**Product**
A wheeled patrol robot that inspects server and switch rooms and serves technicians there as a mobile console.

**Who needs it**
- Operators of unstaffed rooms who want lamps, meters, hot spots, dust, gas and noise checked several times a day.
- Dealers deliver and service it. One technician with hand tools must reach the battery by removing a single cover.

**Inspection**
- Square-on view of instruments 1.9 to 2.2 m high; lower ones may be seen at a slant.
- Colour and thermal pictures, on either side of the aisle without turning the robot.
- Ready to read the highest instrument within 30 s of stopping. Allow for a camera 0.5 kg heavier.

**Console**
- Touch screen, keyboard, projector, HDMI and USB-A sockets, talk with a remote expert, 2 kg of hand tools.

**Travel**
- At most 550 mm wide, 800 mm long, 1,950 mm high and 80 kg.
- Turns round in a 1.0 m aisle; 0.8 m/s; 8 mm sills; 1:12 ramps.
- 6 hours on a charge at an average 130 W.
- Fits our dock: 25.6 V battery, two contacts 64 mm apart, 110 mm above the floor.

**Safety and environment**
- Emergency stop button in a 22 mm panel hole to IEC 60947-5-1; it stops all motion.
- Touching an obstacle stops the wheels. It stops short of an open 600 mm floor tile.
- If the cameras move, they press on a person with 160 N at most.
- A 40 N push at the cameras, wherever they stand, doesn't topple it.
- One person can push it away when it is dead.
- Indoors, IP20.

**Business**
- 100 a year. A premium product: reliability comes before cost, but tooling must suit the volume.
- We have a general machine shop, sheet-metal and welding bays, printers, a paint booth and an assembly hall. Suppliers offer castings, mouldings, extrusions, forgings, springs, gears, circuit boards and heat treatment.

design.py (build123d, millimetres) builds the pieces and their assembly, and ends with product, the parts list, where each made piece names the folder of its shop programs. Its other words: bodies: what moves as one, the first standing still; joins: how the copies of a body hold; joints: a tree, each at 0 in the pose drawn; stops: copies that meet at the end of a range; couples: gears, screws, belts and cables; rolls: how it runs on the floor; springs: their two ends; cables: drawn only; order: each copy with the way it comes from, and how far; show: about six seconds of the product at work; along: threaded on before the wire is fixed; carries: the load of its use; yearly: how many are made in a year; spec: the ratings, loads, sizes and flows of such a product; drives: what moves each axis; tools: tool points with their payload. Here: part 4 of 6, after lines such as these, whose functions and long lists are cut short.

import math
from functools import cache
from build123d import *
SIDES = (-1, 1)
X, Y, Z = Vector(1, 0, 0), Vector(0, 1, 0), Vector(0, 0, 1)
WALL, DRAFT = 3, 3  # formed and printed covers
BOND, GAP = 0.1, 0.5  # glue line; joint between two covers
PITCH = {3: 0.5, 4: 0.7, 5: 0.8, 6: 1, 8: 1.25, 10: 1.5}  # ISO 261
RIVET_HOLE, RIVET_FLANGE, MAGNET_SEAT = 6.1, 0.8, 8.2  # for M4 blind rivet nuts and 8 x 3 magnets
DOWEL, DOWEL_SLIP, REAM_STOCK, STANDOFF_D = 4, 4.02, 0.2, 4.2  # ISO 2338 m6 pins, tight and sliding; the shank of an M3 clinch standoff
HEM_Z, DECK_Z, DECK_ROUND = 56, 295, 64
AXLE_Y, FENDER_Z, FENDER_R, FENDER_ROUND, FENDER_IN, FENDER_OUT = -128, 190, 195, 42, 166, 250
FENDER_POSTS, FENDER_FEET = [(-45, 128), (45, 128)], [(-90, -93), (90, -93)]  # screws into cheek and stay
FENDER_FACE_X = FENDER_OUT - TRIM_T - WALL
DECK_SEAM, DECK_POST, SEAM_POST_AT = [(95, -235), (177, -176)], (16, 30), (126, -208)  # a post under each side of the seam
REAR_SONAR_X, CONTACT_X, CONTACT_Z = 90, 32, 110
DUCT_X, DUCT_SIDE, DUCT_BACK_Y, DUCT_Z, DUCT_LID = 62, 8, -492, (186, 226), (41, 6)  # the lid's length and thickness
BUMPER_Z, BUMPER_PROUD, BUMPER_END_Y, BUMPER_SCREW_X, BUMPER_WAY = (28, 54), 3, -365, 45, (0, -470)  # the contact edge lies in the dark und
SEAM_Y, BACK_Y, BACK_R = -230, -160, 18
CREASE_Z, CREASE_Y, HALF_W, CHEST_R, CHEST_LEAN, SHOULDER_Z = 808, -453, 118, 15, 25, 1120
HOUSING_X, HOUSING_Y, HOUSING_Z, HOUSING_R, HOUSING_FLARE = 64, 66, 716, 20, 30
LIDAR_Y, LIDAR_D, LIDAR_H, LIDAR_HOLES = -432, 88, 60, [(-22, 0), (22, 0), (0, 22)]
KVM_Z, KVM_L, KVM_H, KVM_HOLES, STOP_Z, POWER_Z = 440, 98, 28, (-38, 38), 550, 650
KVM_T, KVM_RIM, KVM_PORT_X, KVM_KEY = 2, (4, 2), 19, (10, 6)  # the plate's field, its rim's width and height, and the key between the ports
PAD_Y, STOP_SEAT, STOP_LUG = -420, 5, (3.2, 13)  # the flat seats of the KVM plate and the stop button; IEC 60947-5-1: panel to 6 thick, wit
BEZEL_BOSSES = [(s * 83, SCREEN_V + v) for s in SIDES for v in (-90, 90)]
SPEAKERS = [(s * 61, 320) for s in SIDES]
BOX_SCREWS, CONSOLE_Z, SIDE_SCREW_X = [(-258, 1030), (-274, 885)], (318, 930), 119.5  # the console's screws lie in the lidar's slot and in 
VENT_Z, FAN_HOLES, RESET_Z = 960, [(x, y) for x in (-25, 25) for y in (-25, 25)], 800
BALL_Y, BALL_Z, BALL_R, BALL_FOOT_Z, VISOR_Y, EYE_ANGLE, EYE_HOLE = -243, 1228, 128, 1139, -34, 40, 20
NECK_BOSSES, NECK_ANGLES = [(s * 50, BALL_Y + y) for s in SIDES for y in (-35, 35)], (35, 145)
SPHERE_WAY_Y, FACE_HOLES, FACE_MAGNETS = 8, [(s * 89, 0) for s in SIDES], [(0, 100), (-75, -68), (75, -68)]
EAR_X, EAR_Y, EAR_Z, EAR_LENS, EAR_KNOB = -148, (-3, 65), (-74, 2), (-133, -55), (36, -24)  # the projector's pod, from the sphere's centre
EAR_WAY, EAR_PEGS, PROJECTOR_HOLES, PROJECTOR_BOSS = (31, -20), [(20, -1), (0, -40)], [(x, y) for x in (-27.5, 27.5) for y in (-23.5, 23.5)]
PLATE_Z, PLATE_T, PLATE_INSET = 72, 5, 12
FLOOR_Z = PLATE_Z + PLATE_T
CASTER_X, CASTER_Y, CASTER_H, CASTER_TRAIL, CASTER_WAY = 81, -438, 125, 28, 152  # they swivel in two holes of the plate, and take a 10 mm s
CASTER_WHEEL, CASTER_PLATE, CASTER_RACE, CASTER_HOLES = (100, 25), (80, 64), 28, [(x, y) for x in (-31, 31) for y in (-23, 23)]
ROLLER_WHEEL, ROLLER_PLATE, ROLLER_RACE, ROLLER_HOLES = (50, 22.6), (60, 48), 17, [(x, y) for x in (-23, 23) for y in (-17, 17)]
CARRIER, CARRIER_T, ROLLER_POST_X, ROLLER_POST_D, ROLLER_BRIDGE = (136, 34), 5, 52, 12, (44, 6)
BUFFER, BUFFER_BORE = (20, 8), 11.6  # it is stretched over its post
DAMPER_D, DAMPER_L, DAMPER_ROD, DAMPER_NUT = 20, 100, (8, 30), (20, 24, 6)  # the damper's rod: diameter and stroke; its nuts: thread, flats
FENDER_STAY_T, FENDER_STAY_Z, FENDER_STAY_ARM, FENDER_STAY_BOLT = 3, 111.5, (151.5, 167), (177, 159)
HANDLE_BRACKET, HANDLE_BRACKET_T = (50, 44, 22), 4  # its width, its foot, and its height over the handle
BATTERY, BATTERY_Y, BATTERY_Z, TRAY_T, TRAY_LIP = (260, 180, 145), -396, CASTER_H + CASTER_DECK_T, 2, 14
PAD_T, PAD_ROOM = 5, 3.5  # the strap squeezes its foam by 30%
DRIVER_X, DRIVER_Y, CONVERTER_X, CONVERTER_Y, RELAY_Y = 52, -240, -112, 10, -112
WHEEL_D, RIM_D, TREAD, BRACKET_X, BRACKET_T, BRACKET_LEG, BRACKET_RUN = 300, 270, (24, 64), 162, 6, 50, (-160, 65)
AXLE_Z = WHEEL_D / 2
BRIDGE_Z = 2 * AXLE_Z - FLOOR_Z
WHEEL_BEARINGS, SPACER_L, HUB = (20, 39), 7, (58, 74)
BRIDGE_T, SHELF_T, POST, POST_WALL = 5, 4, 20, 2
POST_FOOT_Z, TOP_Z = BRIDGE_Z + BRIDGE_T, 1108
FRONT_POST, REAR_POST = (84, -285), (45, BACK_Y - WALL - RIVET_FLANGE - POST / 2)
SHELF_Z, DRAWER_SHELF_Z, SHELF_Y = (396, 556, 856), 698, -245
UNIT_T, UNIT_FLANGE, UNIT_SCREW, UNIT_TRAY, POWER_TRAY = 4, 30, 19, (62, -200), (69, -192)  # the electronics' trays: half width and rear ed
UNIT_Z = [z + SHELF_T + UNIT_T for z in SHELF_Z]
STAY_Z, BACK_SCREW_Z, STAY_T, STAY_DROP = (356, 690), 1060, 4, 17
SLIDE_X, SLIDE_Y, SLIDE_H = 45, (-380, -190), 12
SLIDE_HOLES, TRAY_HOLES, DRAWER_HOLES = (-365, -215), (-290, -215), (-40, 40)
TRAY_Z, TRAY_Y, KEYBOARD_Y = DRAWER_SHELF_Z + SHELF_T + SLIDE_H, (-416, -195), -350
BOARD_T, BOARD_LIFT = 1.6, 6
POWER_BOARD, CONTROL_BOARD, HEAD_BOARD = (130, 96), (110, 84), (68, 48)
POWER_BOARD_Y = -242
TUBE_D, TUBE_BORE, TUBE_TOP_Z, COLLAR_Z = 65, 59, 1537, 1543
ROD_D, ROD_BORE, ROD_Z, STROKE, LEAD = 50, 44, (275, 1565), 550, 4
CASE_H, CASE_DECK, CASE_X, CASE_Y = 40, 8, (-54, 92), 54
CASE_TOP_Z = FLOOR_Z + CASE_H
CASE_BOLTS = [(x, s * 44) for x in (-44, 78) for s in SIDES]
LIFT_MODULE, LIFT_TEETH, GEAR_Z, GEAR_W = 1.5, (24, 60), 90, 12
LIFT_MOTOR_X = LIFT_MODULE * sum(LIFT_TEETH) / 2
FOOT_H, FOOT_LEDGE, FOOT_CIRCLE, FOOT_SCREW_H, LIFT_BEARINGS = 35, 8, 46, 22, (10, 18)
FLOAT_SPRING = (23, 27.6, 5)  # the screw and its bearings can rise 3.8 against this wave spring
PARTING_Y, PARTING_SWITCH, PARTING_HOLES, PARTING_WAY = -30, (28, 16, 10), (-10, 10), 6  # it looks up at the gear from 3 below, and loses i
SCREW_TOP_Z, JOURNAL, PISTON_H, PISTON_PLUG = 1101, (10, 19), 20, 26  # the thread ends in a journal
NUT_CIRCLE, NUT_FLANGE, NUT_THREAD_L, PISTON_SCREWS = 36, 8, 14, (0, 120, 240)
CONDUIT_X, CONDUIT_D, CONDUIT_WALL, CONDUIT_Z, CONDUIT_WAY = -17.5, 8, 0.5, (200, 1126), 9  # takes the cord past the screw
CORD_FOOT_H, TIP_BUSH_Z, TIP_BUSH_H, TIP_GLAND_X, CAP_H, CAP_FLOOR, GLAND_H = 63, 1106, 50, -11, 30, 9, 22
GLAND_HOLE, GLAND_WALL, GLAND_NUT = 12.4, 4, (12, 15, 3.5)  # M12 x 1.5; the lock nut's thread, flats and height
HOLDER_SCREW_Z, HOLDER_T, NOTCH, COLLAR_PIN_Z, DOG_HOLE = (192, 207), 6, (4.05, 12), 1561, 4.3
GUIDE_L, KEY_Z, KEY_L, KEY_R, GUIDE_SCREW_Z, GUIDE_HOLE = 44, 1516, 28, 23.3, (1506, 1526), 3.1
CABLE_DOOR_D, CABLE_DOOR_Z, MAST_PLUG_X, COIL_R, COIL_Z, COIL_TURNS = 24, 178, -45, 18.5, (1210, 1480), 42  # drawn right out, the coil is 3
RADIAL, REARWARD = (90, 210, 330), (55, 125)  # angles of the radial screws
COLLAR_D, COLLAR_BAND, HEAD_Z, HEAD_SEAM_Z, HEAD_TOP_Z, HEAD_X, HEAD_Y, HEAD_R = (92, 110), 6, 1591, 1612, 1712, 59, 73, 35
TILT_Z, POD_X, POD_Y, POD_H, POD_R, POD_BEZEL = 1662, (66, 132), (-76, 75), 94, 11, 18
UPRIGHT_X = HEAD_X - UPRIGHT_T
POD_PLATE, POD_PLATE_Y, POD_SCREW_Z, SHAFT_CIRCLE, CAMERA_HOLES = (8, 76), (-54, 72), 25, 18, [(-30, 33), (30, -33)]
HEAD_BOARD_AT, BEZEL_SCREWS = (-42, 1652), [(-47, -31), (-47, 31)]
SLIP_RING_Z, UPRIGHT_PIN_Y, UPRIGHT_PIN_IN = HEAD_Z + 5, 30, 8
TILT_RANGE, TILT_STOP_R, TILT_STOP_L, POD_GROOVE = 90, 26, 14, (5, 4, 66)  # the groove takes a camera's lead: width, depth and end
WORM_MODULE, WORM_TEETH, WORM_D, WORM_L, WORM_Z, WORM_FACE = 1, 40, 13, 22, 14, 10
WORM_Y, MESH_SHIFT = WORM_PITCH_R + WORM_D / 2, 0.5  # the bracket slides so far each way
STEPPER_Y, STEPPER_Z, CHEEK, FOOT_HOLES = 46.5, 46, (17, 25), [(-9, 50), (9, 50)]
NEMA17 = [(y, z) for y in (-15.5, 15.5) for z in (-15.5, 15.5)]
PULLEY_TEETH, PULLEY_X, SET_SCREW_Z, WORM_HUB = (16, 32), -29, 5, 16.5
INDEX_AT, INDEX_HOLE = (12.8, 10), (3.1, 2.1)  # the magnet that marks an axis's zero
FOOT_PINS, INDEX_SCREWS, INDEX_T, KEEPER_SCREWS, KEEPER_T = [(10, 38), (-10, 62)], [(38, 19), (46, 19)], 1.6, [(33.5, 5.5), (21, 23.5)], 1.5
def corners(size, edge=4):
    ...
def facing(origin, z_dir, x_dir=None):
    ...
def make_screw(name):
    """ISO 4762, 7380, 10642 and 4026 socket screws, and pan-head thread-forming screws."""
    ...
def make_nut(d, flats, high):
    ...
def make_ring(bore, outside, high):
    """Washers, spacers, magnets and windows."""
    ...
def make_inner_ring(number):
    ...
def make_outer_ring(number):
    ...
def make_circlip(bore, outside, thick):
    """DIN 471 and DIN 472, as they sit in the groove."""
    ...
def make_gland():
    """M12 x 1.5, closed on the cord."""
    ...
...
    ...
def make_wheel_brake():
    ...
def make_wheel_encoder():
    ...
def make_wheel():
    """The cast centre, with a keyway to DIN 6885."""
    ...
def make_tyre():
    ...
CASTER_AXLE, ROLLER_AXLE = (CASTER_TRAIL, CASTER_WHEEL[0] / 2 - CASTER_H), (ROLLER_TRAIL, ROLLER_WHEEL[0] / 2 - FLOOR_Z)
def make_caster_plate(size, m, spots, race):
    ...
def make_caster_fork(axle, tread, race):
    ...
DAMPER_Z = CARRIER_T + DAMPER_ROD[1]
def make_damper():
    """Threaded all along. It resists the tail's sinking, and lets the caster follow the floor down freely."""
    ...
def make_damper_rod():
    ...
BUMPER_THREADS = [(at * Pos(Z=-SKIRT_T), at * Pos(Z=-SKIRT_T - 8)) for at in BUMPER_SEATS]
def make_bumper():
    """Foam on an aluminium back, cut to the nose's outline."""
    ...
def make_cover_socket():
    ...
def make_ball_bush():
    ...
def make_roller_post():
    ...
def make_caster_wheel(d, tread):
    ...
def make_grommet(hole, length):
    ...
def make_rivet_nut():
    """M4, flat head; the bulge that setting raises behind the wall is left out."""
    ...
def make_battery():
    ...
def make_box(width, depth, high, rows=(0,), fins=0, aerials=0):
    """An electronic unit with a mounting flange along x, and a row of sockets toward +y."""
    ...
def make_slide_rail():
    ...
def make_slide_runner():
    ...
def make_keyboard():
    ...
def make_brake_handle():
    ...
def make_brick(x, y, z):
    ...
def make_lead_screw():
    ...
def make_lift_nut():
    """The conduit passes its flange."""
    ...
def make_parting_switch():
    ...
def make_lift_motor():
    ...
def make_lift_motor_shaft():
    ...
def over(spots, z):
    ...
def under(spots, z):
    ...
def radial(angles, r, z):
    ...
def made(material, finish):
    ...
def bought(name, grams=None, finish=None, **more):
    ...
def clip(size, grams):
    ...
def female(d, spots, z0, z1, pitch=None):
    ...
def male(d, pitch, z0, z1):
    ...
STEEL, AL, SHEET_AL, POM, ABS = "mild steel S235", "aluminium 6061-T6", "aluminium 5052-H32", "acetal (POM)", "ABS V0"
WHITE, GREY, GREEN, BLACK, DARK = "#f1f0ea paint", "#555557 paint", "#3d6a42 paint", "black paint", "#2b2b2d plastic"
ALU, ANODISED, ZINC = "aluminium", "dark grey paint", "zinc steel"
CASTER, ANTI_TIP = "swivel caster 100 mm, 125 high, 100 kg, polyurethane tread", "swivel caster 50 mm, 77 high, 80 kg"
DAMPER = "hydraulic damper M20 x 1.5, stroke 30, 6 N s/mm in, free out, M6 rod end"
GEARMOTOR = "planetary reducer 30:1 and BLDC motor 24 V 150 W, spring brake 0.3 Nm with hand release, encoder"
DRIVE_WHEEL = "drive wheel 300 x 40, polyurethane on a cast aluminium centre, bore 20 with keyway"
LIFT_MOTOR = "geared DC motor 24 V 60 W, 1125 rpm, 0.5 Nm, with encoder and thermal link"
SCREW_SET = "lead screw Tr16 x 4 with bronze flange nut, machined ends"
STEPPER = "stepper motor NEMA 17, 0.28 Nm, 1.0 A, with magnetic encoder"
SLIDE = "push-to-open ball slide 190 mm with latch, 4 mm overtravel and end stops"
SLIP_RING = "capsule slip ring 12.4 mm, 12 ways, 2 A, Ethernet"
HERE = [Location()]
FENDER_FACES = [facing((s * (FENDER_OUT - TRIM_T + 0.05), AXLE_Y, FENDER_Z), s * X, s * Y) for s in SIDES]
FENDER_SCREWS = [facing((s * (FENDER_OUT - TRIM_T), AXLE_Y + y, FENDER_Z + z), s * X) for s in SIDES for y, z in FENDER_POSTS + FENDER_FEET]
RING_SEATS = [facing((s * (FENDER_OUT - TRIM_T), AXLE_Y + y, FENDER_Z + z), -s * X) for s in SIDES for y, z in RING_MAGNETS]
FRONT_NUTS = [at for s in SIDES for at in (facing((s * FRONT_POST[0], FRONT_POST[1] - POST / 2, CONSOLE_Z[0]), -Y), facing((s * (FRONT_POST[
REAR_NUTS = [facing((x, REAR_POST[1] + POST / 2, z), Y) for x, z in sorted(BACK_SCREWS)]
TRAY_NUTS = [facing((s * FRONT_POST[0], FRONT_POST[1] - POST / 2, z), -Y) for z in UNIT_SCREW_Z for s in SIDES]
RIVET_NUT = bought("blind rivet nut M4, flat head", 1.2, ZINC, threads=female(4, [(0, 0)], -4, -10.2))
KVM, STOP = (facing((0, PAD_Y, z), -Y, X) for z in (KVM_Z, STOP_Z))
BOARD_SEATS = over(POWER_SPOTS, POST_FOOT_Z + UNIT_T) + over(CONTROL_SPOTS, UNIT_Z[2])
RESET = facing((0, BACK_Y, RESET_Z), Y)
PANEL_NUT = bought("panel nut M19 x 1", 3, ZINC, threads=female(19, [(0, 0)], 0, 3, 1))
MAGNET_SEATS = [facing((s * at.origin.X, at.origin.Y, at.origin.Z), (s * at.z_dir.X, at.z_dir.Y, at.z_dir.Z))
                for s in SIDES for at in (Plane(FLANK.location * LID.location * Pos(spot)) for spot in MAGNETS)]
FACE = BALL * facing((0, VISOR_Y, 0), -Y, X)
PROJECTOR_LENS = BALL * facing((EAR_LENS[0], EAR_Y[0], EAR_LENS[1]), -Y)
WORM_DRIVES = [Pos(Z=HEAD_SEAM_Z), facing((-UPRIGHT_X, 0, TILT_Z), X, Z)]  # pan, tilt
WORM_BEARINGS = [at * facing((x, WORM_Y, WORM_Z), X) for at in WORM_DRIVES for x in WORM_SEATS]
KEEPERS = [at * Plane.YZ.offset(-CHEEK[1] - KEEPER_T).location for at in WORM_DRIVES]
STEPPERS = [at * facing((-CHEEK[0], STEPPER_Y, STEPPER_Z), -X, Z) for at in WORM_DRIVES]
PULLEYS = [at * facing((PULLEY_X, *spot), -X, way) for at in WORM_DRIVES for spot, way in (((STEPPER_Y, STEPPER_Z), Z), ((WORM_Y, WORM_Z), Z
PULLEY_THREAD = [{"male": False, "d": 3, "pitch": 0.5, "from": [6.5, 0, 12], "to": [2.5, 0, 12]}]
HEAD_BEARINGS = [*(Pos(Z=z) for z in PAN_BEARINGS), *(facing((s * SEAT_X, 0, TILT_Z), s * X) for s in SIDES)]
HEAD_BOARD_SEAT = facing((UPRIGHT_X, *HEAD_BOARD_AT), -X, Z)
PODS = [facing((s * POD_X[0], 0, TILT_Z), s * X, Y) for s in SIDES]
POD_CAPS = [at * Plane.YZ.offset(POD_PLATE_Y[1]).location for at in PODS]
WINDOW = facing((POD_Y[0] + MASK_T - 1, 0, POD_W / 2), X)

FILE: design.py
# Each piece: what it is, and where its copies stand.
PIECES = {
    # Chassis
    "Chassis plate": (made(STEEL, BLACK), HERE),
    "Skirt": (made(STEEL, BLACK), HERE),
    "Caster deck": (made(STEEL, BLACK), HERE),
    "Bumper": (bought("contoured safety bumper, two NC channels 24 V, opens at 30 N", 330, "black rubber",
                      threads=[{"male": False, "d": 4, "pitch": PITCH[4], "from": mouth.position, "to": floor.position} for mouth, floor in BUMPER_THREADS]), HERE),
    "Bumper screw": (bought("ISO7380 M4x8"), BUMPER_SEATS),
    "Bumper grommet": (bought("push-in rubber grommet 12 x 6", 1, "black rubber", material="rubber"), over([BUMPER_WAY], FLOOR_Z)),
    "Caster plate": (bought(CASTER, 140, ZINC), CASTERS),
    "Caster fork": (bought(CASTER, 250, "blackened steel"), CASTERS),
    "Caster wheel": (bought(CASTER, 170, DARK), [at * facing((0, *CASTER_AXLE), X) for at in CASTERS]),
    "Roller plate": (bought(ANTI_TIP, 90, ZINC), [ROLLER]),
    "Roller fork": (bought(ANTI_TIP, 135, "blackened steel"), [ROLLER]),
    "Roller wheel": (bought(ANTI_TIP, 70, DARK), [ROLLER * facing((0, *ROLLER_AXLE), X)]),
    "Roller screw": (bought("ISO7380 M5x8"), [ROLLER * at for at in under(ROLLER_HOLES, -3)]),
    "Roller carrier": (made(STEEL, ZINC), [ROLLER]),
    "Ball bush": (bought("flanged linear ball bushing LMK12L", 95, "steel"), [ROLLER * at for at in over(ROLLER_POSTS, CARRIER_T)]),
    "Ball bush screw": (bought("ISO4762 M4x6"), [ROLLER * at for at in over(BALL_BUSH_SPOTS, SPRING_Z - 4.1)]),
    "Roller post": (bought("hardened shaft 12 x 94, tapped M6 at both ends", 70, "steel", threads=female(6, [(0, 0)], 0, 14) + female(6, [(0, 0)], ROLLER_POST_L, ROLLER_POST_L - 14)), [ROLLER * at for at in over(ROLLER_POSTS, 0)]),
    "Roller spring": (made("spring steel", "steel"), [ROLLER * at for at in over(ROLLER_POSTS, SPRING_Z)]),
    "Roller buffer": (bought("polyurethane buffer ring 20 x 8, for a 12 rod", 2, "black rubber", material="rubber"), [ROLLER * at for at in over(ROLLER_POSTS, ROLLER_POST_L - BUFFER[1])]),
    "Damper": (bought(DAMPER, 170, "blackened steel", threads=male(DAMPER_D, 1.5, DAMPER_Z + DAMPER_L, DAMPER_Z)), [ROLLER]),
    "Damper rod": (bought(DAMPER, 25, "steel", threads=male(6, 1, CARRIER_T, 0.5)), [ROLLER]),
    "Damper nut": (bought("lock nut M20 x 1.5", 9, "blackened steel", threads=female(DAMPER_D, [(0, 0)], 0, DAMPER_NUT[2], 1.5)), [ROLLER * Pos(Z=ROLLER_POST_L + z) for z in (-DAMPER_NUT[2], ROLLER_BRIDGE[1])]),
    "Roller bridge": (made(STEEL, ZINC), [ROLLER * Pos(Z=ROLLER_POST_L)]),
    "Post screw": (bought("ISO4762 M6x16"), [ROLLER * at for at in under(ROLLER_POSTS, -PLATE_T) + over(ROLLER_POSTS, ROLLER_POST_L + ROLLER_BRIDGE[1])]),
    "Caster screw": (bought("ISO7380 M6x8"), under(CASTER_SPOTS, CASTER_H - 3)),
    "Battery tray": (made(STEEL, ZINC), [Pos(0, BATTERY_Y, BATTERY_Z)]),
    "Battery": (bought("LiFePO4 battery pack 25.6 V 40 Ah with protection board and thermistor", 9000, "#2a5db0 plastic"), [Pos(0, BATTERY_Y, BATTERY_Z + TRAY_T)]),
    "Battery pad": (made("foam", "black foam"), [Pos(0, BATTERY_Y, BATTERY_Z + TRAY_T + BATTERY[2] + PAD_ROOM - PAD_T)]),
    "Battery strap": (made(STEEL, ZINC), [Pos(0, BATTERY_Y, BATTERY_Z + TRAY_T)]),
    "Strap screw": (bought("ISO4762 M5x10"), over(STRAP_SPOTS, BATTERY_Z + 2 * TRAY_T)),
    "Wheel driver": (bought("BLDC servo driver 24 V 10 A, 20 A peak, CAN, two-channel safe torque off, brake output", 330, ANODISED), [Location((s * DRIVER_X, DRIVER_Y, FLOOR_Z), -s * 90) for s in SIDES]),
    "Converter": (bought("DC-DC converter 24 V to 12 V 10 A, 120 W", 420, ALU), [Location((CONVERTER_X, CONVERTER_Y, FLOOR_Z), -90)]),
    "Unit screw": (bought("ISO7380 M4x6"), over(DRIVER_SPOTS + CONVERTER_SPOTS, FLOOR_Z + 2)),
    "Cover socket": (bought("floating drawer connector, socket, 2 poles 15 A and 6 poles 2 A", 14, DARK), COVER_PLUGS),
    "Socket screw": (bought("ISO7380 M3x8"), over(SOCKET_SPOTS, FLOOR_Z + 3)),
    "Handle bracket": (made(STEEL, ZINC), HERE),
    "Handle screw": (bought("ISO4762 M5x10"), over(HANDLE_SPOTS, FLOOR_Z + HANDLE_BRACKET_T)),
    "Brake handle": (bought("latching pull handle with two Bowden cables and two NC contacts", 160, "#b02020 plastic", threads=male(19, 1, 0, -16)), [HANDLE]),
    "Handle nut": (PANEL_NUT, [HANDLE * Pos(Z=-HANDLE_BRACKET_T - 3)]),
    # Wheel drives
    "Drive bracket": (made(STEEL, ZINC), [facing((s * BRACKET_X, AXLE_Y, AXLE_Z), s * X, Y) for s in SIDES]),
    "Bracket bolt": (bought("ISO4762 M6x12"), under(BRACKET_SPOTS, PLATE_Z)),
    "Wheel gearbox": (bought(GEARMOTOR, 800, ALU, threads=female(5, FLANGE_HOLES, -BRACKET_T, -BRACKET_T - 14)), AXLES),
    "Gearbox output": (bought(GEARMOTOR, 230, "steel"), AXLES),
    "Wheel stator": (bought(GEARMOTOR, 750, "black paint"), AXLES),
    "Wheel rotor": (bought(GEARMOTOR, 280, "steel"), AXLES),
    "Wheel brake": (bought(GEARMOTOR, 300, ZINC), AXLES),
    "Wheel encoder": (bought(GEARMOTOR, 40, DARK), AXLES),
    "Bearing housing": (made(AL, ALU), AXLES),
    "Housing screw": (bought("ISO4762 M5x25"), [at * spot for at in AXLES for spot in over(FLANGE_HOLES, FLANGE_T)]),
    "Wheel bearing inner": (bought("BEARING 6004"), [at * Pos(Z=z) for at in AXLES for z in WHEEL_BEARINGS]),
    "Wheel bearing outer": (bought("BEARING 6004"), [at * Pos(Z=z) for at in AXLES for z in WHEEL_BEARINGS]),
    "Housing circlip": (clip("DIN 472 42 x 1.75", 5), [at * Pos(Z=CLIP_Z) for at in AXLES]),
    "Bearing spacer": (made("free-cutting steel 11SMnPb30", "blackened steel"), [at * Pos(Z=z - SPACER_L) for at in AXLES for z in (WHEEL_BEARINGS[1], HUB[0])]),
    "Wheel shaft": (made("steel C45", "blackened steel"), AXLES),
    "Wheel key": (bought("parallel key DIN 6885 A 6 x 6 x 14", 4, "steel"), [at * facing((KEY_SEAT[3], 0, KEY_SEAT[1] + WHEEL_KEY[1] / 2), X, Z) for at in AXLES]),
    "Wheel": (bought(DRIVE_WHEEL, 1250, "dark grey paint"), AXLES),
    "Tyre": (bought(DRIVE_WHEEL, 620, "#3c3c3c rubber", material="rubber"), AXLES),
    "Wheel washer": (bought("mudguard washer DIN 522 8.4 x 30 x 2", 10, ZINC), [at * Pos(Z=HUB[1]) for at in AXLES]),
    "Wheel screw": (bought("ISO7380 M8x20"), [at * Pos(Z=HUB[1] + 2) for at in AXLES]),
    "Fender stay": (made(STEEL, BLACK), [Location((0, AXLE_Y, 0), 90 - s * 90) for s in SIDES]),
    "Fender stay screw": (bought("ISO4762 M5x8"), over(FENDER_STAY_SPOTS, FLOOR_Z + FENDER_STAY_T)),
    # Lift
    "Lift case": (made(AL, ALU), [Pos(Z=FLOOR_Z)]),
    "Case bolt": (bought("ISO4762 M5x45"), over(CASE_BOLTS, CASE_TOP_Z)),
    "Tube foot": (made(AL, ALU), [Pos(Z=CASE_TOP_Z)]),
    "Foot screw": (bought("ISO7380 M5x16"), under(FOOT_HOLES_AT, CASE_TOP_Z - CASE_DECK)),
    "Lift bearing inner": (bought("BEARING 6001"), [Pos(Z=CASE_TOP_Z + z) for z in LIFT_BEARINGS]),
    "Lift bearing outer": (bought("BEARING 6001"), [Pos(Z=CASE_TOP_Z + z) for z in LIFT_BEARINGS]),
    "Float spring": (bought("wave spring for a 28 bore, 9 free, 1.2 solid, 5 N/mm", 3, "steel", material="spring steel"), [Pos(Z=CASE_TOP_Z + FLOAT_Z)]),
    "Foot circlip": (clip("DIN 472 28 x 1.2", 2), [Pos(Z=CASE_TOP_Z + FOOT_CLIP_Z)]),
    "Parting switch": (bought("flat inductive switch 12 V, PNP, senses steel at 4 mm", 15, DARK), [Pos(0, PARTING_Y, FLOOR_Z)]),
    "Parting screw": (bought("ISO4762 M3x10"), over(PARTING_SPOTS, FLOOR_Z + PARTING_SWITCH[2] - 4)),
    "Lead screw": (bought(SCREW_SET, 1500, "steel", threads=male(10, 1.5, GEAR_Z + 0.5, GEAR_Z - 11.5)), HERE),
    "Lift nut": (bought(SCREW_SET, 140, "bronze"), [Pos(Z=PISTON_Z)]),
    "Nut screw": (bought("ISO4762 M4x20"), under(NUT_HOLES, PISTON_Z - NUT_FLANGE)),
    "Screw spacer": (made("free-cutting steel 11SMnPb30", "blackened steel"), [Pos(Z=GEAR_Z + GEAR_W)]),
    "Lift key": (bought("parallel key DIN 6885 A 4 x 4 x 10", 1, "steel"), [facing((3.5, 0, GEAR_Z + GEAR_W / 2), X, Z)]),
    "Lift gear": (made("steel C45", "blackened steel"), [Pos(Z=GEAR_Z)]),
    "Gear washer": (bought("ISO7089 M10"), [Pos(Z=GEAR_Z - 2)]),
    "Gear nut": (bought("ISO4032 M10"), [Pos(Z=GEAR_Z - 10.4)]),
    "Lift motor": (bought(LIFT_MOTOR, 850, "black paint"), [Pos(LIFT_MOTOR_X, 0, CASE_TOP_Z)]),
    "Lift motor shaft": (bought(LIFT_MOTOR, 30, "steel"), [Pos(LIFT_MOTOR_X, 0, CASE_TOP_Z)]),
    "Lift motor screw": (bought("ISO4762 M4x12"), over(MOTOR_SPOTS, CASE_TOP_Z + 5)),
    "Lift pinion": (made("steel C45", "blackened steel"), [Pos(LIFT_MOTOR_X, 0, GEAR_Z)]),
    "Pinion screw": (bought("ISO4026 M4x6"), [facing((LIFT_MOTOR_X + 9.5, 0, GEAR_Z + PINION_SCREW_Z), X)]),
    "Outer tube": (made(AL, WHITE), HERE),
    "Tube screw": (bought("ISO7380 M5x10"), radial(RADIAL, TUBE_D / 2, CASE_TOP_Z + FOOT_SCREW_H)),
    "Lift rod": (made(AL, ALU), [Rot(Z=90)]),
    "Piston": (made(POM, "white plastic"), [Pos(Z=PISTON_Z)]),
    "Piston screw": (bought("ISO7380 M4x12"), radial(PISTON_SCREWS, ROD_D / 2, ROD_SCREW_Z)),
    "Piston magnet": (bought("MAGNET 6x3"), [facing((0, MAGNET_HOLE[1] - TUBE_BORE / 2, PISTON_Z + PISTON_H / 2), -Y)]),
    "Rod guide": (made(POM, DARK), [Location((0, 0, TUBE_TOP_Z), 90)]),
    "Rod key": (bought("parallel key DIN 6885 A 6 x 6 x 28", 8, "steel"), [facing((0, s * KEY_R, KEY_Z), s * Y, Z) for s in SIDES]),
    "Guide screw": (bought("ISO7380 M3x6"), [at for z in GUIDE_SCREW_Z for at in radial(REARWARD, TUBE_D / 2, z)]),
    "Tube grommet": (bought("push-in rubber grommet 24 x 18", 2, "black rubber", material="rubber"), radial([180], TUBE_D / 2, CABLE_DOOR_Z)),
    "Cord foot": (made("PA12", "white plastic"), [Pos(Z=CORD_FOOT_Z)]),
    "Conduit": (made("stainless steel 304", "stainless steel"), [Pos(CONDUIT_X, 0, CONDUIT_Z[0])]),
    "Tip bush": (made("PA12", "white plastic"), [Pos(Z=TIP_BUSH_Z)]),
    "Tip bearing": (bought("sintered bronze bush 10 x 14 x 12", 6, "bronze"), [Pos(Z=TIP_BUSH_Z)]),
    "Cord cap": (made("PA12", "white plastic"), [Pos(Z=CAP_Z)]),
    "Cord gland": (bought("GLAND M12"), over([(TIP_GLAND_X, 0)], TIP_BUSH_Z + TIP_BUSH_H) + under([(0, 0)], CAP_Z)),
    "Gland nut": (bought("lock nut M12 x 1.5 for cable glands", 2, ZINC, threads=female(12, [(0, 0)], 0, GLAND_NUT[2], 1.5)), under([(TIP_GLAND_X, 0)], TIP_BUSH_Z + TIP_BUSH_H - GLAND_WALL) + over([(0, 0)], CAP_Z + GLAND_WALL)),
    "Head plug": (bought("keyed plug and socket, 12 poles, 2 A", 9, DARK), [Pos(Z=CAP_Z + CAP_FLOOR)]),
    "Switch holder": (made("PA12", DARK), HERE),
    "Holder screw": (bought("TAPPING 2.9x16"), [at for z in HOLDER_SCREW_Z for at in radial([270], TUBE_D / 2 + HOLDER_T, z)]),
    "Home switch": (bought("magnetic cylinder switch 24 V", 12, DARK), [facing((0, -TUBE_D / 2 - 0.05, HOME_Z), -Y, X)]),
    "Mast plug": (bought("keyed connector block, 12 poles, 4 A", 25, DARK), [Pos(MAST_PLUG_X, 0, CASE_TOP_Z)]),
    "Mast stay": (made(SHEET_AL, ALU), [Pos(Z=z) for z in STAY_Z]),
    "Mast bush": (made(POM, DARK), [Pos(Z=z) for z in STAY_Z]),
    "Bush screw": (bought("ISO7380 M4x8"), [at for z in STAY_Z for at in over(BUSH_SCREWS, z + STAY_T + 4)]),
    "Stay spacer": (bought("aluminium spacer 4.3 x 7 x 3", 0.2, ALU), [facing((x, BACK_Y, z), -Y) for x, z in BACK_SCREWS[:4]]),
    "Stay screw": (bought("ISO7380 M4x20"), [facing((x, BACK_Y + STAY_T, z), Y) for x, z in BACK_SCREWS[:4]]),
    # Torso frame and electronics
    "Bridge plate": (made(SHEET_AL, ALU), [Pos(Z=BRIDGE_Z)]),
    "Bridge bolt": (bought("ISO4762 M6x12"), over(BRIDGE_SPOTS, POST_FOOT_Z)),
    "Grommet": (bought("push-in rubber grommet 36 x 30", 4, "black rubber", material="rubber"), over(BRIDGE_WAYS, POST_FOOT_Z)),
    "Front post": (made(AL, ALU), [Pos(s * FRONT_POST[0], FRONT_POST[1], POST_FOOT_Z) for s in SIDES]),
    "Rear post": (made(AL, ALU), [Pos(s * REAR_POST[0], REAR_POST[1], POST_FOOT_Z) for s in SIDES]),
    "Front rivet nut": (RIVET_NUT, FRONT_NUTS),
    "Rear rivet nut": (RIVET_NUT, REAR_NUTS),
    "Tray rivet nut": (RIVET_NUT, TRAY_NUTS),
    "Deck post": (made(AL, ALU), over(DECK_SCREWS, POST_FOOT_Z)),
    "Seam post": (made(AL, ALU), [Pos(s * SEAM_POST_AT[0], SEAM_POST_AT[1], POST_FOOT_Z) for s in SIDES]),
    "Neck grommet": (bought("push-in rubber grommet 56 x 50", 6, "black rubber", material="rubber"), [Pos(0, BALL_Y, TOP_Z + SHELF_T)]),
    "Shelf": (made(SHEET_AL, ALU), [Pos(Z=z) for z in SHELF_Z]),
    "Drawer shelf": (made(SHEET_AL, ALU), [Pos(Z=DRAWER_SHELF_Z)]),
    "Top plate": (made(SHEET_AL, ALU), [Pos(Z=TOP_Z)]),
    "Power tray": (made(SHEET_AL, ALU), [Pos(Z=POST_FOOT_Z)]),
    "Unit tray": (made(SHEET_AL, ALU), [Pos(Z=z - UNIT_T) for z in UNIT_Z]),
    "Unit tray screw": (bought("ISO7380 M4x16"), [at * Pos(Z=RIVET_FLANGE + UNIT_T) for at in TRAY_NUTS]),
    "Power board": (made("FR4", "green plastic"), [Pos(0, POWER_BOARD_Y, POST_FOOT_Z + UNIT_T + BOARD_LIFT)]),
    "Control board": (made("FR4", "green plastic"), [Pos(0, SHELF_Y, UNIT_Z[2] + BOARD_LIFT)]),
    "Board spacer": (bought("STANDOFF M3x10"), [at * Pos(Z=-UNIT_T) for at in BOARD_SEATS]),
    "Board screw": (bought("ISO4762 M3x8"), [at * Pos(Z=BOARD_LIFT + BOARD_T) for at in BOARD_SEATS]),
    "Safety relay": (bought("safety relay 24 V, two channels, monitored reset, three force-guided contacts 6 A and a signal contact", 200, "#e0b400 plastic"), [Location((0, RELAY_Y, POST_FOOT_Z), 180)]),
    "Computer": (bought("fanless industrial computer 12 V 35 W with thermal cut-out", 1100, ANODISED), [Location((0, SHELF_Y, UNIT_Z[0]), 180)]),
    "Router": (bought("wireless router with Ethernet switch and two aerials 12 V 5 W", 260, DARK), [Location((0, BOX_ROWS[0], UNIT_Z[1]), 180)]),
    "KVM unit": (bought("HDMI and USB capture unit 5 V 2 W", 150, ANODISED), [Pos(0, BOX_ROWS[1], UNIT_Z[1])]),
    "Box screw": (bought("ISO7380 M4x6"), over(RELAY_SPOTS, POST_FOOT_Z + 2) + [at for z in UNIT_Z[:2] for at in over(SHELF_SPOTS, z + 2)]),
    "Slide rail": (bought(SLIDE, 110, ZINC, threads=female(4, [(0, y) for y in SLIDE_HOLES], 0, 4)), [Pos(s * SLIDE_X, 0, DRAWER_SHELF_Z + SHELF_T) for s in SIDES]),
    "Slide runner": (bought(SLIDE, 80, ZINC, threads=female(4, [(0, y) for y in TRAY_HOLES], SLIDE_H, 4.3)), [Pos(s * SLIDE_X, 0, DRAWER_SHELF_Z + SHELF_T) for s in SIDES]),
    "Rail screw": (bought("ISO7380 M4x8"), under(SLIDE_SPOTS, DRAWER_SHELF_Z)),
    "Keyboard tray": (made(SHEET_AL, ANODISED), [Pos(Z=TRAY_Z)]),
    "Tray screw": (bought("ISO7380 M4x8"), over(TRAY_SPOTS, TRAY_Z + TRAY_T)),
    "Keyboard": (bought("mini USB keyboard with touch pad", 130, DARK), [Pos(0, KEYBOARD_Y, TRAY_Z + TRAY_T)]),
    "Drawer front": (made("PA12", WHITE), HERE),
    "Drawer screw": (bought("TAPPING 2.9x9.5"), under([(x, DRAWER_SCREW_Y) for x in DRAWER_HOLES], TRAY_Z)),
    # Base covers
    "Nose cover": (made(ABS, WHITE), HERE),
    "Tail cover": (made(ABS, WHITE), HERE),
    "Deck screw": (bought("ISO7380 M4x10"), over(DECK_SCREWS, DECK_Z)),
    "Cover block": (made("PA12", "white plastic"), BLOCKS),
    "Nose block": (made("PA12", "white plastic"), HERE),
    "Tail block": (made("PA12", "white plastic"), HERE),
    "Cover plug": (bought("floating drawer connector, plug, 2 poles 15 A and 6 poles 2 A", 10, DARK), COVER_PLUGS),
    "Block insert": (bought("INSERT M4x8"), under(BLOCK_SPOTS, FLOOR_Z) + [at * Pos(Z=-WALL - BOND) for at in NOSE_SCREWS]),
    "Cover screw": (bought("ISO4762 M4x12"), under(BLOCK_SPOTS, PLATE_Z)),
    "Nose screw": (bought("ISO7380 M4x10"), NOSE_SCREWS),
    "Right cheek": (made("PA12", WHITE), HERE),
    "Left cheek": (made("PA12", WHITE), HERE),
    "Cheek insert": (bought("INSERT M3x6"), [facing((s * FENDER_FACE_X, AXLE_Y + y, FENDER_Z + z), s * X) for s in SIDES for y, z in FENDER_POSTS]),
    "Right fender": (made(ABS, WHITE), HERE),
    "Left fender": (made(ABS, WHITE), HERE),
    "Fender screw": (bought("ISO10642 M3x10"), FENDER_SCREWS),
    "Wheel ring": (made("steel DC01", "#4a64a8 paint"), FENDER_FACES),
    "Ring magnet": (bought("MAGNET 8x3"), RING_SEATS),
    "Wheel disc": (made("ABS", "#505052 plastic"), FENDER_FACES),
    "Nose slot": (made("PA12", GREY), HERE),
    "Strip rim": (made("PA12", GREY), HERE),
    "Sensor strip": (made("PA12", "#e2e2e0 paint"), HERE),
    "Sonar": (bought("ultrasonic range sensor 5 V, RS485", 20, "#b8cfdc plastic"), [at * Pos(Z=BOND) for at in SONARS + REAR_SONARS]),
    "Floor eye holder": (made("PA12", DARK), FLOOR_EYES),
    "Floor eye": (bought("time-of-flight range sensor 5 V, 2 m, RS485", 6, "black plastic"), [at * FLOOR_EYE_SEAT for at in FLOOR_EYES]),
    "Air duct": (made("PA12", DARK), HERE),
    "Duct insert": (bought("INSERT M3x6"), under(DUCT_SCREWS, DUCT_Z[0])),
    "Duct lid": (made("PA12", DARK), HERE),
    "Duct lid screw": (bought("ISO4762 M3x12"), under(DUCT_SCREWS, DUCT_LID_Z)),
    "Air sensor": (bought("dust, gas, noise and humidity sensor module 5 V", 45, ALU), [Pos(-26, DUCT_BACK_Y - 17, DUCT_Z[0])]),
    "Duct fan": (bought("fan 30 x 10, 12 V 0.8 W", 8, DARK), [DUCT_FAN]),
    "Duct screw": (bought("TAPPING 2.9x16"), [DUCT_FAN * at for at in over(DUCT_FAN_HOLES, 10)]),
    "Contact pad": (made("PA12", DARK), [TAIL * Pos(Z=BOND)]),
    "Charging plate": (made("copper", "nickel"), [TAIL * Pos(s * CONTACT_X, 0, BOND + 3) for s in SIDES]),
    "Contact screw": (bought("ISO7380 M4x16"), [TAIL * Pos(s * CONTACT_X, 0, BOND + 3 + CONTACT[2]) for s in SIDES]),
    "Contact nut": (bought("ISO4032 M4"), [TAIL * Pos(s * CONTACT_X, 0, -WALL - 3.2 * k) for k in (1, 2) for s in SIDES]),
    # Torso covers and console
    "Front shell": (made(ABS, WHITE), HERE),
    "Shell block": (made("PA12", "white plastic"), [Location((0, 0, 2 * CONSOLE_Z[1]), (0, 180, 0)), Location()]),
    "Side screw": (bought("ISO7380 M4x35"), SIDE_SCREWS),
    "Console screw": (bought("ISO4762 M4x20"), [at * Pos(Z=RIVET_FLANGE + BAY_GRIP) for at in FRONT_NUTS[::2]]),
    "Recess panel": (made("PA12", GREY), HERE),
    "Lidar bay": (made("PA12", "#39393b paint"), HERE),
    "Lidar": (bought("2D lidar 270 deg, 12 V 4 W, Ethernet", 260, "#28282a plastic", threads=female(3, LIDAR_HOLES, 0, 7)), [Pos(0, LIDAR_Y, DECK_Z + BAY_FLOOR)]),
    "Lidar screw": (bought("ISO10642 M3x8"), under([(x, LIDAR_Y + y) for x, y in LIDAR_HOLES], DECK_Z + GAP)),
    "KVM plate": (made("PA12", WHITE), [KVM]),
    "KVM sockets": (bought("panel sockets, HDMI and USB-A, with select key", 40, "#707072 plastic", threads=female(3, [(x, 0) for x in KVM_HOLES], -18, -24)), [KVM]),
    "KVM screw": (bought("ISO7380 M3x25"), [KVM * Pos(x, 0, KVM_T) for x in KVM_HOLES]),
    "Stop button": (bought("emergency stop button 22 mm, 2 NC, 24 V 2 A", 45, "#b02020 plastic", threads=male(22, 1, 0, -20)), [STOP]),
    "Stop nut": (bought("panel nut M22 x 1", 5, ZINC, threads=female(22, [(0, 0)], 0, 4, 1)), [STOP * Pos(Z=-STOP_SEAT - 4)]),
    "Power button": (bought("latching lit push button 19 mm, 24 V 2 A", 25, "#35d04a plastic", threads=male(19, 1, 0, -16)), [on_belly(POWER_Z) * Pos(Z=0.05)]),
    "Power nut": (PANEL_NUT, [on_belly(POWER_Z) * Pos(Z=-WALL - 3.25)]),
    "Chest panel": (made("ABS", "#58585a plastic"), [CHEST.location * Pos(Z=BOND)]),
    "Throat": (made("PA12", "#39393b paint"), HERE),
    "Screen bezel": (made("PA12", WHITE), [CHEST.location]),
    "Main display": (bought("touch display 10.8 inch, 12 V 8 W", 650, "#6c6c6e plastic"), [CHEST.location]),
    "Display screw": (bought("TAPPING 2.9x9.5"), [CHEST.location * at for at in under(BEZEL_BOSSES, -WALL - 2)]),

    "Speaker": (bought("speaker 36 mm, 8 ohm 2 W", 22, "black plastic"), [CHEST.location * at for at in over(SPEAKERS, BEZEL_Z)]),
    "Speaker grille": (made("PA12", WHITE), [CHEST.location * at for at in over(SPEAKERS, BEZEL_Z + 1.5)]),
    "Right toolbox": (made("PA12", "#3a3a3c paint"), HERE),
    "Left toolbox": (made("PA12", "#3a3a3c paint"), HERE),
    "Toolbox screw": (bought("ISO7380 M4x10"), [at for spot in BOX_SCREWS for at in flanks(*spot, 2)]),
    "Toolbox nut": (bought("ISO4032 M4"), [at for spot in BOX_SCREWS for at in flanks(*spot, -WALL - 3.2)]),
    "Right lid": (made("PA12", GREEN), HERE),
    "Left lid": (made("PA12", GREEN), HERE),
    "Box magnet": (bought("MAGNET 8x3"), [at * Pos(Z=-3) for at in MAGNET_SEATS]),
    "Lid magnet": (bought("MAGNET 8x3"), MAGNET_SEATS),
    "Rear shell": (made(ABS, WHITE), HERE),
    "Back screw": (bought("ISO7380 M4x16"), [facing((x, BACK_Y, z), Y) for x, z in BACK_SCREWS[4:]]),
    "Reset button": (bought("lit push button 19 mm, 24 V 2 A", 25, "#2a5db0 plastic", threads=male(19, 1, 0, -16)), [RESET]),
    "Reset nut": (PANEL_NUT, [RESET * Pos(Z=-WALL - 3)]),
    "Torso fan": (bought("fan 60 x 15, 12 V 1.5 W", 35, DARK), [facing((0, BACK_Y - WALL, VENT_Z), -Y, X)]),
    "Fan screw": (bought("ISO10642 M3x25"), [facing((x, BACK_Y, VENT_Z + z), Y) for x, z in FAN_HOLES]),
    "Fan nut": (bought("ISO4032 M3"), [facing((x, BACK_Y - WALL - 15, VENT_Z + z), -Y) for x, z in FAN_HOLES]),
    "Mast housing": (made(ABS, WHITE), HERE),
    "Mast housing screw": (bought("ISO7380 M4x8"), [facing((x, HOUSING_Y, z), Y) for x, z in HOUSING_SCREWS]),
    "Mast ring": (made("PA12", "#39393b paint"), [Pos(Z=HOUSING_Z)]),
    # Sphere
    "Neck": (made("PA12", "#39393b paint"), HERE),
    "Neck screw": (bought("ISO4762 M4x16"), over(NECK_BOSSES, SHOULDER_Z + GAP + WALL)),
    "Microphone": (bought("electret microphone 10 mm", 2, "brass"), [at * Pos(Z=0.05) for at in MICS]),
    "Sphere shell": (made("PA6", WHITE), [BALL]),
    "Sphere foot": (made("PA12", "white plastic"), [BALL]),
    "Sphere insert": (bought("INSERT M4x6"), [at * Pos(Z=-6.6) for at in NECK_SCREWS]),
    "Sphere screw": (bought("ISO7380 M4x12"), NECK_SCREWS),
    "Face display": (bought("display 7 inch, 5 V 3 W", 220, "black plastic"), [FACE * Pos(Z=RIVET_FLANGE)]),
    "Face rivet nut": (RIVET_NUT, [FACE * at for at in over(FACE_HOLES, 0)]),
    "Face screw": (bought("ISO7380 M4x12"), [FACE * at for at in over(FACE_HOLES, RIVET_FLANGE + 2)]),
    "Face frame": (made("PA12", DARK), [BALL]),
    "Sphere magnet": (bought("MAGNET 8x3"), [FACE * at for at in over(FACE_MAGNETS, BOND - 3)]),
    "Visor magnet": (bought("MAGNET 8x3"), [FACE * at for at in over(FACE_MAGNETS, BOND)]),
    "Visor": (made("acrylic", "#404044 plastic"), [BALL]),
    "Face camera": (bought("USB camera 1080p, 5 V", 15, "white plastic"), [BALL * EYE * Pos(Z=-0.25)]),
    "Projector pod": (made("PA12", WHITE), [BALL]),
    "Projector": (bought("pico projector module 12 V 8 W, HDMI, with heat sink and blower", 90, DARK), [BALL * PROJECTOR_SEAT]),
    "Projector screw": (bought("TAPPING 2.9x9.5"), [BALL * PROJECTOR_SEAT * at for at in over(PROJECTOR_HOLES, PROJECTOR_BOSS + 2)]),
    "Projector lens": (bought("projector lens barrel 16 mm", 8, "#303032 plastic"), [PROJECTOR_LENS]),
    "Lens glass": (bought("cover glass 13 x 1", 0.3, "white plastic", material="glass"), [PROJECTOR_LENS * Pos(Z=4.2)]),
    "Remote window": (bought("infrared filter dome 30 mm", 5, "white plastic"), [BALL * facing((EAR_X, *EAR_KNOB), -X)]),
    # Head
    "Collar": (made(AL, WHITE), [Pos(Z=COLLAR_Z)]),
    "Collar screw": (bought("dog-point set screw ISO 4028 M6 x 20", 3, "blackened steel", threads=male(6, 1, 0, -17)), radial(REARWARD, ROD_D / 2 + 17, COLLAR_Z + SOCKET / 2)),
    "Collar pin": (bought("ISO2338 4x20"), radial([90], ROD_BORE / 2 + 0.5, COLLAR_PIN_Z)),
    "Slip ring": (bought(SLIP_RING, 8, DARK), [Pos(Z=SLIP_RING_Z)]),
    "Slip ring rotor": (bought(SLIP_RING, 2, DARK), [Pos(Z=SLIP_RING_Z)]),
    "Head base": (made(AL, WHITE), [Pos(Z=HEAD_Z)]),
    "Head bearing inner": (bought("BEARING 6805"), HEAD_BEARINGS),
    "Head bearing outer": (bought("BEARING 6805"), HEAD_BEARINGS),
    "Base circlip": (clip("SB 37 x 1.5, a snap ring without lugs", 3), [Pos(Z=PAN_BEARINGS[0] - 1.5)]),
    "Spindle circlip": (clip("DIN 471 25 x 1.2", 2), [Pos(Z=COLLAR_Z + SPINDLE_GROOVE[1])]),
    "Worm wheel": (made("phosphor bronze", "bronze"), WORM_DRIVES),
    "Worm wheel screw": (bought("ISO4026 M4x5"), [at * facing((0, -WORM_HUB, SET_SCREW_Z), -Y) for at in WORM_DRIVES]),
    "Index magnet": (bought("MAGNET 3x2"), [at * Pos(*INDEX_AT, TEETH_Z[1] - INDEX_HOLE[1]) for at in WORM_DRIVES]),
    "Index switch": (bought("Hall switch 3.3 V on a flange, three leads", 2, DARK), WORM_DRIVES),
    "Index screw": (bought("ISO7380 M3x8"), [at * facing((CHEEK[1] + INDEX_T, y, z), X) for at in WORM_DRIVES for y, z in INDEX_SCREWS]),
    "Worm bracket": (made(AL, ALU), WORM_DRIVES),
    "Worm bracket screw": (bought("ISO4762 M4x12"), [at * spot for at in WORM_DRIVES for spot in over(FOOT_HOLES, FOOT_T)]),
    "Worm bracket pin": (bought("ISO2338 4x10"), [at * spot for at in WORM_DRIVES for spot in over(FOOT_PINS, -FOOT_T)]),
    "Worm": (made("case-hardening steel 16MnCr5", "steel"), [at * facing((0, WORM_Y, WORM_Z), X, -Y) for at in WORM_DRIVES]),
    "Worm bearing inner": (bought("BEARING 625"), WORM_BEARINGS),
    "Worm bearing outer": (bought("BEARING 625"), WORM_BEARINGS),
    "Keeper plate": (made("stainless steel 304", "stainless steel"), KEEPERS),
    "Keeper screw": (bought("ISO7380 M3x8"), [at * spot for at in KEEPERS for spot in under(KEEPER_SCREWS, 0)]),
    "Stepper": (bought(STEPPER, 190, "black paint", threads=female(3, NEMA17, 0, -5.5)), STEPPERS),
    "Stepper rotor": (bought(STEPPER, 60, "steel"), STEPPERS),
    "Stepper screw": (bought("ISO4762 M3x12"), [at * spot for at in STEPPERS for spot in over(NEMA17, CHEEK[1] - CHEEK[0])]),
    "Motor pulley": (bought("GT2 timing pulley 16 teeth, bore 5", 4, ALU, threads=PULLEY_THREAD), PULLEYS[::2]),
    "Worm pulley": (bought("GT2 timing pulley 32 teeth, bore 5", 10, ALU, threads=PULLEY_THREAD), PULLEYS[1::2]),
    "Pulley screw": (bought("ISO4026 M3x4"), [at * facing((6, 0, 12), X) for at in PULLEYS]),
    "Belt": (bought("GT2 timing belt 124 x 6", 2, "black rubber", material="rubber"), WORM_DRIVES),
    "Upright": (made(AL, WHITE), [facing((s * UPRIGHT_X, 0, TILT_Z), s * X, s * Y) for s in SIDES]),
    "Upright screw": (bought("ISO4762 M4x25"), under(BASE_BOLTS, HEAD_Z + BASE_SINK[1])),
    "Upright pin": (bought("ISO2338 4x16"), over(BASE_PINS, HEAD_SEAM_Z - UPRIGHT_PIN_IN)),
    "Stop pin": (bought("ISO2338 4x14"), [facing((POD_X[0] - 1 - TILT_STOP_L, y, TILT_Z + z), X) for y, z in TILT_STOPS]),
    "Head board": (made("FR4", "green plastic"), [HEAD_BOARD_SEAT * Pos(Z=5)]),
    "Head spacer": (bought("nylon spacer 3.2 x 6 x 5", 0.1, "white plastic"), [HEAD_BOARD_SEAT * at for at in over(corners(HEAD_BOARD), 0)]),
    "Head board screw": (bought("ISO4762 M3x12"), [HEAD_BOARD_SEAT * at for at in over(corners(HEAD_BOARD), 5 + BOARD_T)]),
    "Hood": (made(SHEET_AL, WHITE), HERE),
    "Hood screw": (bought("ISO7380 M3x8"), HOOD_SCREWS),
    "Tilt shaft": (made(AL, ALU), [facing((0, 0, TILT_Z), X, Z)]),
    "Pod plate": (made(AL, WHITE), PODS),
    "Pod pin": (bought("ISO2338 4x14"), [PODS[1] * Pos(-TILT_STOP_R, 0, POD_PLATE[0] - TILT_STOP_L)]),
    "Shaft screw": (bought("ISO4762 M3x10"), [at * spot for at in PODS for spot in over(SHAFT_HOLES, POD_PLATE[0] - POD_SINK[1])]),
    "Zoom camera": (bought("block camera 1080p, 30 x zoom, 12 V 5 W", 320, DARK), PODS[:1]),
    "Thermal camera": (bought("thermal imager core 384 x 288, 12 V 2 W", 180, DARK), PODS[1:]),
    "Camera screw": (bought("ISO4762 M3x8"), [at * spot for at in PODS for spot in over(CAMERA_HOLES, POD_PLATE[0] + 2)]),
    "Pod shell": (made("aluminium 6063-T6", WHITE), PODS),
    "Pod cap": (made(SHEET_AL, WHITE), POD_CAPS),
    "Pod screw": (bought("ISO7380 M3x12"), [at * spot for at in POD_CAPS for spot in over(POD_SCREWS, WALL)]),
    "Pod bezel": (made("PA12", WHITE), PODS),
    "Bezel screw": (bought("ISO4762 M3x10"), [at * spot for at in PODS for spot in over(BEZEL_SCREWS, POD_PLATE[0] + 4)]),
    "Pod mask": (made("PA12", "#454547 paint"), PODS),
    "Glass window": (bought("coated glass window 44 x 2", 8, "#1c1c24 plastic", material="glass"), [PODS[0] * WINDOW]),
    "Germanium window": (bought("germanium window 44 x 2", 16, "#2a2024 plastic", material="glass"), [PODS[1] * WINDOW]),
}
AT = {name: places for name, (_, places) in PIECES.items()}


def fastener(name):
    return make_screw(PIECES[name][0]["bought"])


if __name__ == "__main__":
    assembly = Compound(children=[
        *[at * make_chassis_plate() for at in AT["Chassis plate"]],  # Chassis plate
        *[at * make_skirt() for at in AT["Skirt"]],  # Skirt
        *[at * make_caster_deck() for at in AT["Caster deck"]],  # Caster deck
        *[at * make_bumper() for at in AT["Bumper"]],  # Bumper
        *[at * fastener("Bumper screw") for at in AT["Bumper screw"]],  # Bumper screw
        *[at * make_grommet(BUMPER_GROMMET, 7) for at in AT["Bumper grommet"]],  # Bumper grommet
        *[at * make_caster_plate(CASTER_PLATE, 6, CASTER_HOLES, CASTER_RACE) for at in AT["Caster plate"]],  # Caster plate
        *[at * make_caster_fork(CASTER_AXLE, CASTER_WHEEL[1], CASTER_RACE) for at in AT["Caster fork"]],  # Caster fork
        *[at * make_caster_wheel(*CASTER_WHEEL) for at in AT["Caster wheel"]],  # Caster wheel
        *[at * make_caster_plate(ROLLER_PLATE, 5, ROLLER_HOLES, ROLLER_RACE) for at in AT["Roller plate"]],  # Roller plate
        *[at * make_caster_fork(ROLLER_AXLE, ROLLER_WHEEL[1], ROLLER_RACE) for at in AT["Roller fork"]],  # Roller fork
        *[at * make_caster_wheel(*ROLLER_WHEEL) for at in AT["Roller wheel"]],  # Roller wheel
        *[at * fastener("Roller screw") for at in AT["Roller screw"]],  # Roller screw
        *[at * make_roller_carrier() for at in AT["Roller carrier"]],  # Roller carrier
        *[at * make_ball_bush() for at in AT["Ball bush"]],  # Ball bush
        *[at * fastener("Ball bush screw") for at in AT["Ball bush screw"]],  # Ball bush screw
        *[at * make_roller_post() for at in AT["Roller post"]],  # Roller post
        *[at * make_roller_spring() for at in AT["Roller spring"]],  # Roller spring
        *[at * make_ring(BUFFER_BORE, *BUFFER) for at in AT["Roller buffer"]],  # Roller buffer
        *[at * make_damper() for at in AT["Damper"]],  # Damper
        *[at * make_damper_rod() for at in AT["Damper rod"]],  # Damper rod
        *[at * make_nut(*DAMPER_NUT) for at in AT["Damper nut"]],  # Damper nut
        *[at * make_roller_bridge() for at in AT["Roller bridge"]],  # Roller bridge
        *[at * fastener("Post screw") for at in AT["Post screw"]],  # Post screw
        *[at * fastener("Caster screw") for at in AT["Caster screw"]],  # Caster screw
        *[at * make_battery_tray() for at in AT["Battery tray"]],  # Battery tray
        *[at * make_battery() for at in AT["Battery"]],  # Battery
        *[at * make_battery_pad() for at in AT["Battery pad"]],  # Battery pad
        *[at * make_battery_strap() for at in AT["Battery strap"]],  # Battery strap
        *[at * fastener("Strap screw") for at in AT["Strap screw"]],  # Strap screw
        *[at * make_box(92, 70, 32, fins=8) for at in AT["Wheel driver"]],  # Wheel driver
        *[at * make_box(92, 74, 32, fins=10) for at in AT["Converter"]],  # Converter
        *[at * fastener("Unit screw") for at in AT["Unit screw"]],  # Unit screw
        *[at * make_cover_socket() for at in AT["Cover socket"]],  # Cover socket
        *[at * fastener("Socket screw") for at in AT["Socket screw"]],  # Socket screw
        *[at * make_handle_bracket() for at in AT["Handle bracket"]],  # Handle bracket
        *[at * fastener("Handle screw") for at in AT["Handle screw"]],  # Handle screw
        *[at * make_brake_handle() for at in AT["Brake handle"]],  # Brake handle
        *[at * make_nut(19, 22, 3) for at in AT["Handle nut"]],  # Handle nut
        *[at * make_drive_bracket() for at in AT["Drive bracket"]],  # Drive bracket
        *[at * fastener("Bracket bolt") for at in AT["Bracket bolt"]],  # Bracket bolt
        *[at * make_wheel_gearbox() for at in AT["Wheel gearbox"]],  # Wheel gearbox
        *[at * make_gearbox_output() for at in AT["Gearbox output"]],  # Gearbox output
        *[at * make_wheel_stator() for at in AT["Wheel stator"]],  # Wheel stator
        *[at * make_wheel_rotor() for at in AT["Wheel rotor"]],  # Wheel rotor
        *[at * make_wheel_brake() for at in AT["Wheel brake"]],  # Wheel brake
        *[at * make_wheel_encoder() for at in AT["Wheel encoder"]],  # Wheel encoder
        *[at * make_bearing_housing() for at in AT["Bearing housing"]],  # Bearing housing
        *[at * fastener("Housing screw") for at in AT["Housing screw"]],  # Housing screw
        *[at * make_inner_ring("6004") for at in AT["Wheel bearing inner"]],  # Wheel bearing inner
        *[at * make_outer_ring("6004") for at in AT["Wheel bearing outer"]],  # Wheel bearing outer
        *[at * make_circlip(37.5, 44.4, 1.75) for at in AT["Housing circlip"]],  # Housing circlip
        *[at * make_bearing_spacer() for at in AT["Bearing spacer"]],  # Bearing spacer
        *[at * make_wheel_shaft() for at in AT["Wheel shaft"]],  # Wheel shaft
        *[at * make_key(*WHEEL_KEY[:2]) for at in AT["Wheel key"]],  # Wheel key
        *[at * make_wheel() for at in AT["Wheel"]],  # Wheel
        *[at * make_tyre() for at in AT["Tyre"]],  # Tyre
        *[at * make_ring(8.4, 30, 2) for at in AT["Wheel washer"]],  # Wheel washer
        *[at * fastener("Wheel screw") for at in AT["Wheel screw"]],  # Wheel screw
        *[at * make_fender_stay() for at in AT["Fender stay"]],  # Fender stay
        *[at * fastener("Fender stay screw") for at in AT["Fender stay screw"]],  # Fender stay screw
        *[at * make_lift_case() for at in AT["Lift case"]],  # Lift case
        *[at * fastener("Case bolt") for at in AT["Case bolt"]],  # Case bolt
        *[at * make_tube_foot() for at in AT["Tube foot"]],  # Tube foot
        *[at * fastener("Foot screw") for at in AT["Foot screw"]],  # Foot screw
        *[at * make_inner_ring("6001") for at in AT["Lift bearing inner"]],  # Lift bearing inner
        *[at * make_outer_ring("6001") for at in AT["Lift bearing outer"]],  # Lift bearing outer
        *[at * make_ring(*FLOAT_SPRING) for at in AT["Float spring"]],  # Float spring
        *[at * make_circlip(24, 29.3, 1.2) for at in AT["Foot circlip"]],  # Foot circlip
        *[at * make_parting_switch() for at in AT["Parting switch"]],  # Parting switch
        *[at * fastener("Parting screw") for at in AT["Parting screw"]],  # Parting screw
        *[at * make_lead_screw() for at in AT["Lead screw"]],  # Lead screw
        *[at * make_lift_nut() for at in AT["Lift nut"]],  # Lift nut
        *[at * fastener("Nut screw") for at in AT["Nut screw"]],  # Nut screw
        *[at * make_screw_spacer() for at in AT["Screw spacer"]],  # Screw spacer
        *[at * make_key(4, 10) for at in AT["Lift key"]],  # Lift key
        *[at * make_lift_gear() for at in AT["Lift gear"]],  # Lift gear
        *[at * make_ring(10.5, 20, 2) for at in AT["Gear washer"]],  # Gear washer
        *[at * make_nut(10, 16, 8.4) for at in AT["Gear nut"]],  # Gear nut
        *[at * make_lift_motor() for at in AT["Lift motor"]],  # Lift motor
        *[at * make_lift_motor_shaft() for at in AT["Lift motor shaft"]],  # Lift motor shaft
        *[at * fastener("Lift motor screw") for at in AT["Lift motor screw"]],  # Lift motor screw
        *[at * make_lift_pinion() for at in AT["Lift pinion"]],  # Lift pinion
        *[at * fastener("Pinion screw") for at in AT["Pinion screw"]],  # Pinion screw
        *[at * make_outer_tube() for at in AT["Outer tube"]],  # Outer tube
        *[at * fastener("Tube screw") for at in AT["Tube screw"]],  # Tube screw
        *[at * make_lift_rod() for at in AT["Lift rod"]],  # Lift rod
        *[at * make_piston() for at in AT["Piston"]],  # Piston
        *[at * fastener("Piston screw") for at in AT["Piston screw"]],  # Piston screw
        *[at * make_ring(0, 6, 3) for at in AT["Piston magnet"]],  # Piston magnet
        *[at * make_rod_guide() for at in AT["Rod guide"]],  # Rod guide
        *[at * make_key(6, KEY_L) for at in AT["Rod key"]],  # Rod key
        *[at * fastener("Guide screw") for at in AT["Guide screw"]],  # Guide screw
        *[at * make_grommet(CABLE_DOOR_D, 6) for at in AT["Tube grommet"]],  # Tube grommet
        *[at * make_cord_foot() for at in AT["Cord foot"]],  # Cord foot
        *[at * make_conduit() for at in AT["Conduit"]],  # Conduit
        *[at * make_tip_bush() for at in AT["Tip bush"]],  # Tip bush
        *[at * make_ring(*TIP_BEARING) for at in AT["Tip bearing"]],  # Tip bearing
        *[at * make_cord_cap() for at in AT["Cord cap"]],  # Cord cap
        *[at * make_gland() for at in AT["Cord gland"]],  # Cord gland
        *[at * make_nut(*GLAND_NUT) for at in AT["Gland nut"]],  # Gland nut
        *[at * make_brick(*HEAD_PLUG) for at in AT["Head plug"]],  # Head plug
        *[at * make_switch_holder() for at in AT["Switch holder"]],  # Switch holder
        *[at * fastener("Holder screw") for at in AT["Holder screw"]],  # Holder screw
        *[at * make_brick(*HOME_SWITCH) for at in AT["Home switch"]],  # Home switch
        *[at * make_brick(18, 60, 18) for at in AT["Mast plug"]],  # Mast plug
        *[at * make_mast_stay() for at in AT["Mast stay"]],  # Mast stay
        *[at * make_mast_bush() for at in AT["Mast bush"]],  # Mast bush
        *[at * fastener("Bush screw") for at in AT["Bush screw"]],  # Bush screw
        *[at * make_ring(4.3, 7, WALL) for at in AT["Stay spacer"]],  # Stay spacer
        *[at * fastener("Stay screw") for at in AT["Stay screw"]],  # Stay screw
        *[at * make_bridge_plate() for at in AT["Bridge plate"]],  # Bridge plate
        *[at * fastener("Bridge bolt") for at in AT["Bridge bolt"]],  # Bridge bolt
        *[at * make_grommet(WAY_D, 7) for at in AT["Grommet"]],  # Grommet
        *[at * make_front_post() for at in AT["Front post"]],  # Front post
        *[at * make_rear_post() for at in AT["Rear post"]],  # Rear post
        *[at * make_rivet_nut() for at in AT["Front rivet nut"]],  # Front rivet nut
        *[at * make_rivet_nut() for at in AT["Rear rivet nut"]],  # Rear rivet nut
        *[at * make_rivet_nut() for at in AT["Tray rivet nut"]],  # Tray rivet nut
        *[at * make_deck_post() for at in AT["Deck post"]],  # Deck post
        *[at * make_seam_post() for at in AT["Seam post"]],  # Seam post
        *[at * make_grommet(NECK_WAY_D, 6) for at in AT["Neck grommet"]],  # Neck grommet
        *[at * make_shelf() for at in AT["Shelf"]],  # Shelf
        *[at * make_drawer_shelf() for at in AT["Drawer shelf"]],  # Drawer shelf
        *[at * make_top_plate() for at in AT["Top plate"]],  # Top plate
        *[at * make_power_tray() for at in AT["Power tray"]],  # Power tray
        *[at * make_unit_tray() for at in AT["Unit tray"]],  # Unit tray
        *[at * fastener("Unit tray screw") for at in AT["Unit tray screw"]],  # Unit tray screw
        *[at * make_power_board() for at in AT["Power board"]],  # Power board
        *[at * make_control_board() for at in AT["Control board"]],  # Control board
        *[at * make_ring(3, STANDOFF_D, UNIT_T + BOARD_LIFT) for at in AT["Board spacer"]],  # Board spacer
        *[at * fastener("Board screw") for at in AT["Board screw"]],  # Board screw
        *[at * make_box(92, 46, 40) for at in AT["Safety relay"]],  # Safety relay
        *[at * make_box(92, 112, 58, (-28, 28), 10) for at in AT["Computer"]],  # Computer
        *[at * make_box(92, 50, 28, aerials=70) for at in AT["Router"]],  # Router
        *[at * make_box(92, 50, 24) for at in AT["KVM unit"]],  # KVM unit
        *[at * fastener("Box screw") for at in AT["Box screw"]],  # Box screw
        *[at * make_slide_rail() for at in AT["Slide rail"]],  # Slide rail
        *[at * make_slide_runner() for at in AT["Slide runner"]],  # Slide runner
        *[at * fastener("Rail screw") for at in AT["Rail screw"]],  # Rail screw
        *[at * make_keyboard_tray() for at in AT["Keyboard tray"]],  # Keyboard tray
        *[at * fastener("Tray screw") for at in AT["Tray screw"]],  # Tray screw
        *[at * make_keyboard() for at in AT["Keyboard"]],  # Keyboard
        *[at * make_drawer_front() for at in AT["Drawer front"]],  # Drawer front
        *[at * fastener("Drawer screw") for at in AT["Drawer screw"]],  # Drawer screw
        *[at * make_nose_cover() for at in AT["Nose cover"]],  # Nose cover
        *[at * make_tail_cover() for at in AT["Tail cover"]],  # Tail cover
        *[at * fastener("Deck screw") for at in AT["Deck screw"]],  # Deck screw
        *[at * make_cover_block() for at in AT["Cover block"]],  # Cover block
        *[at * make_nose_block() for at in AT["Nose block"]],  # Nose block
        *[at * make_tail_block() for at in AT["Tail block"]],  # Tail block
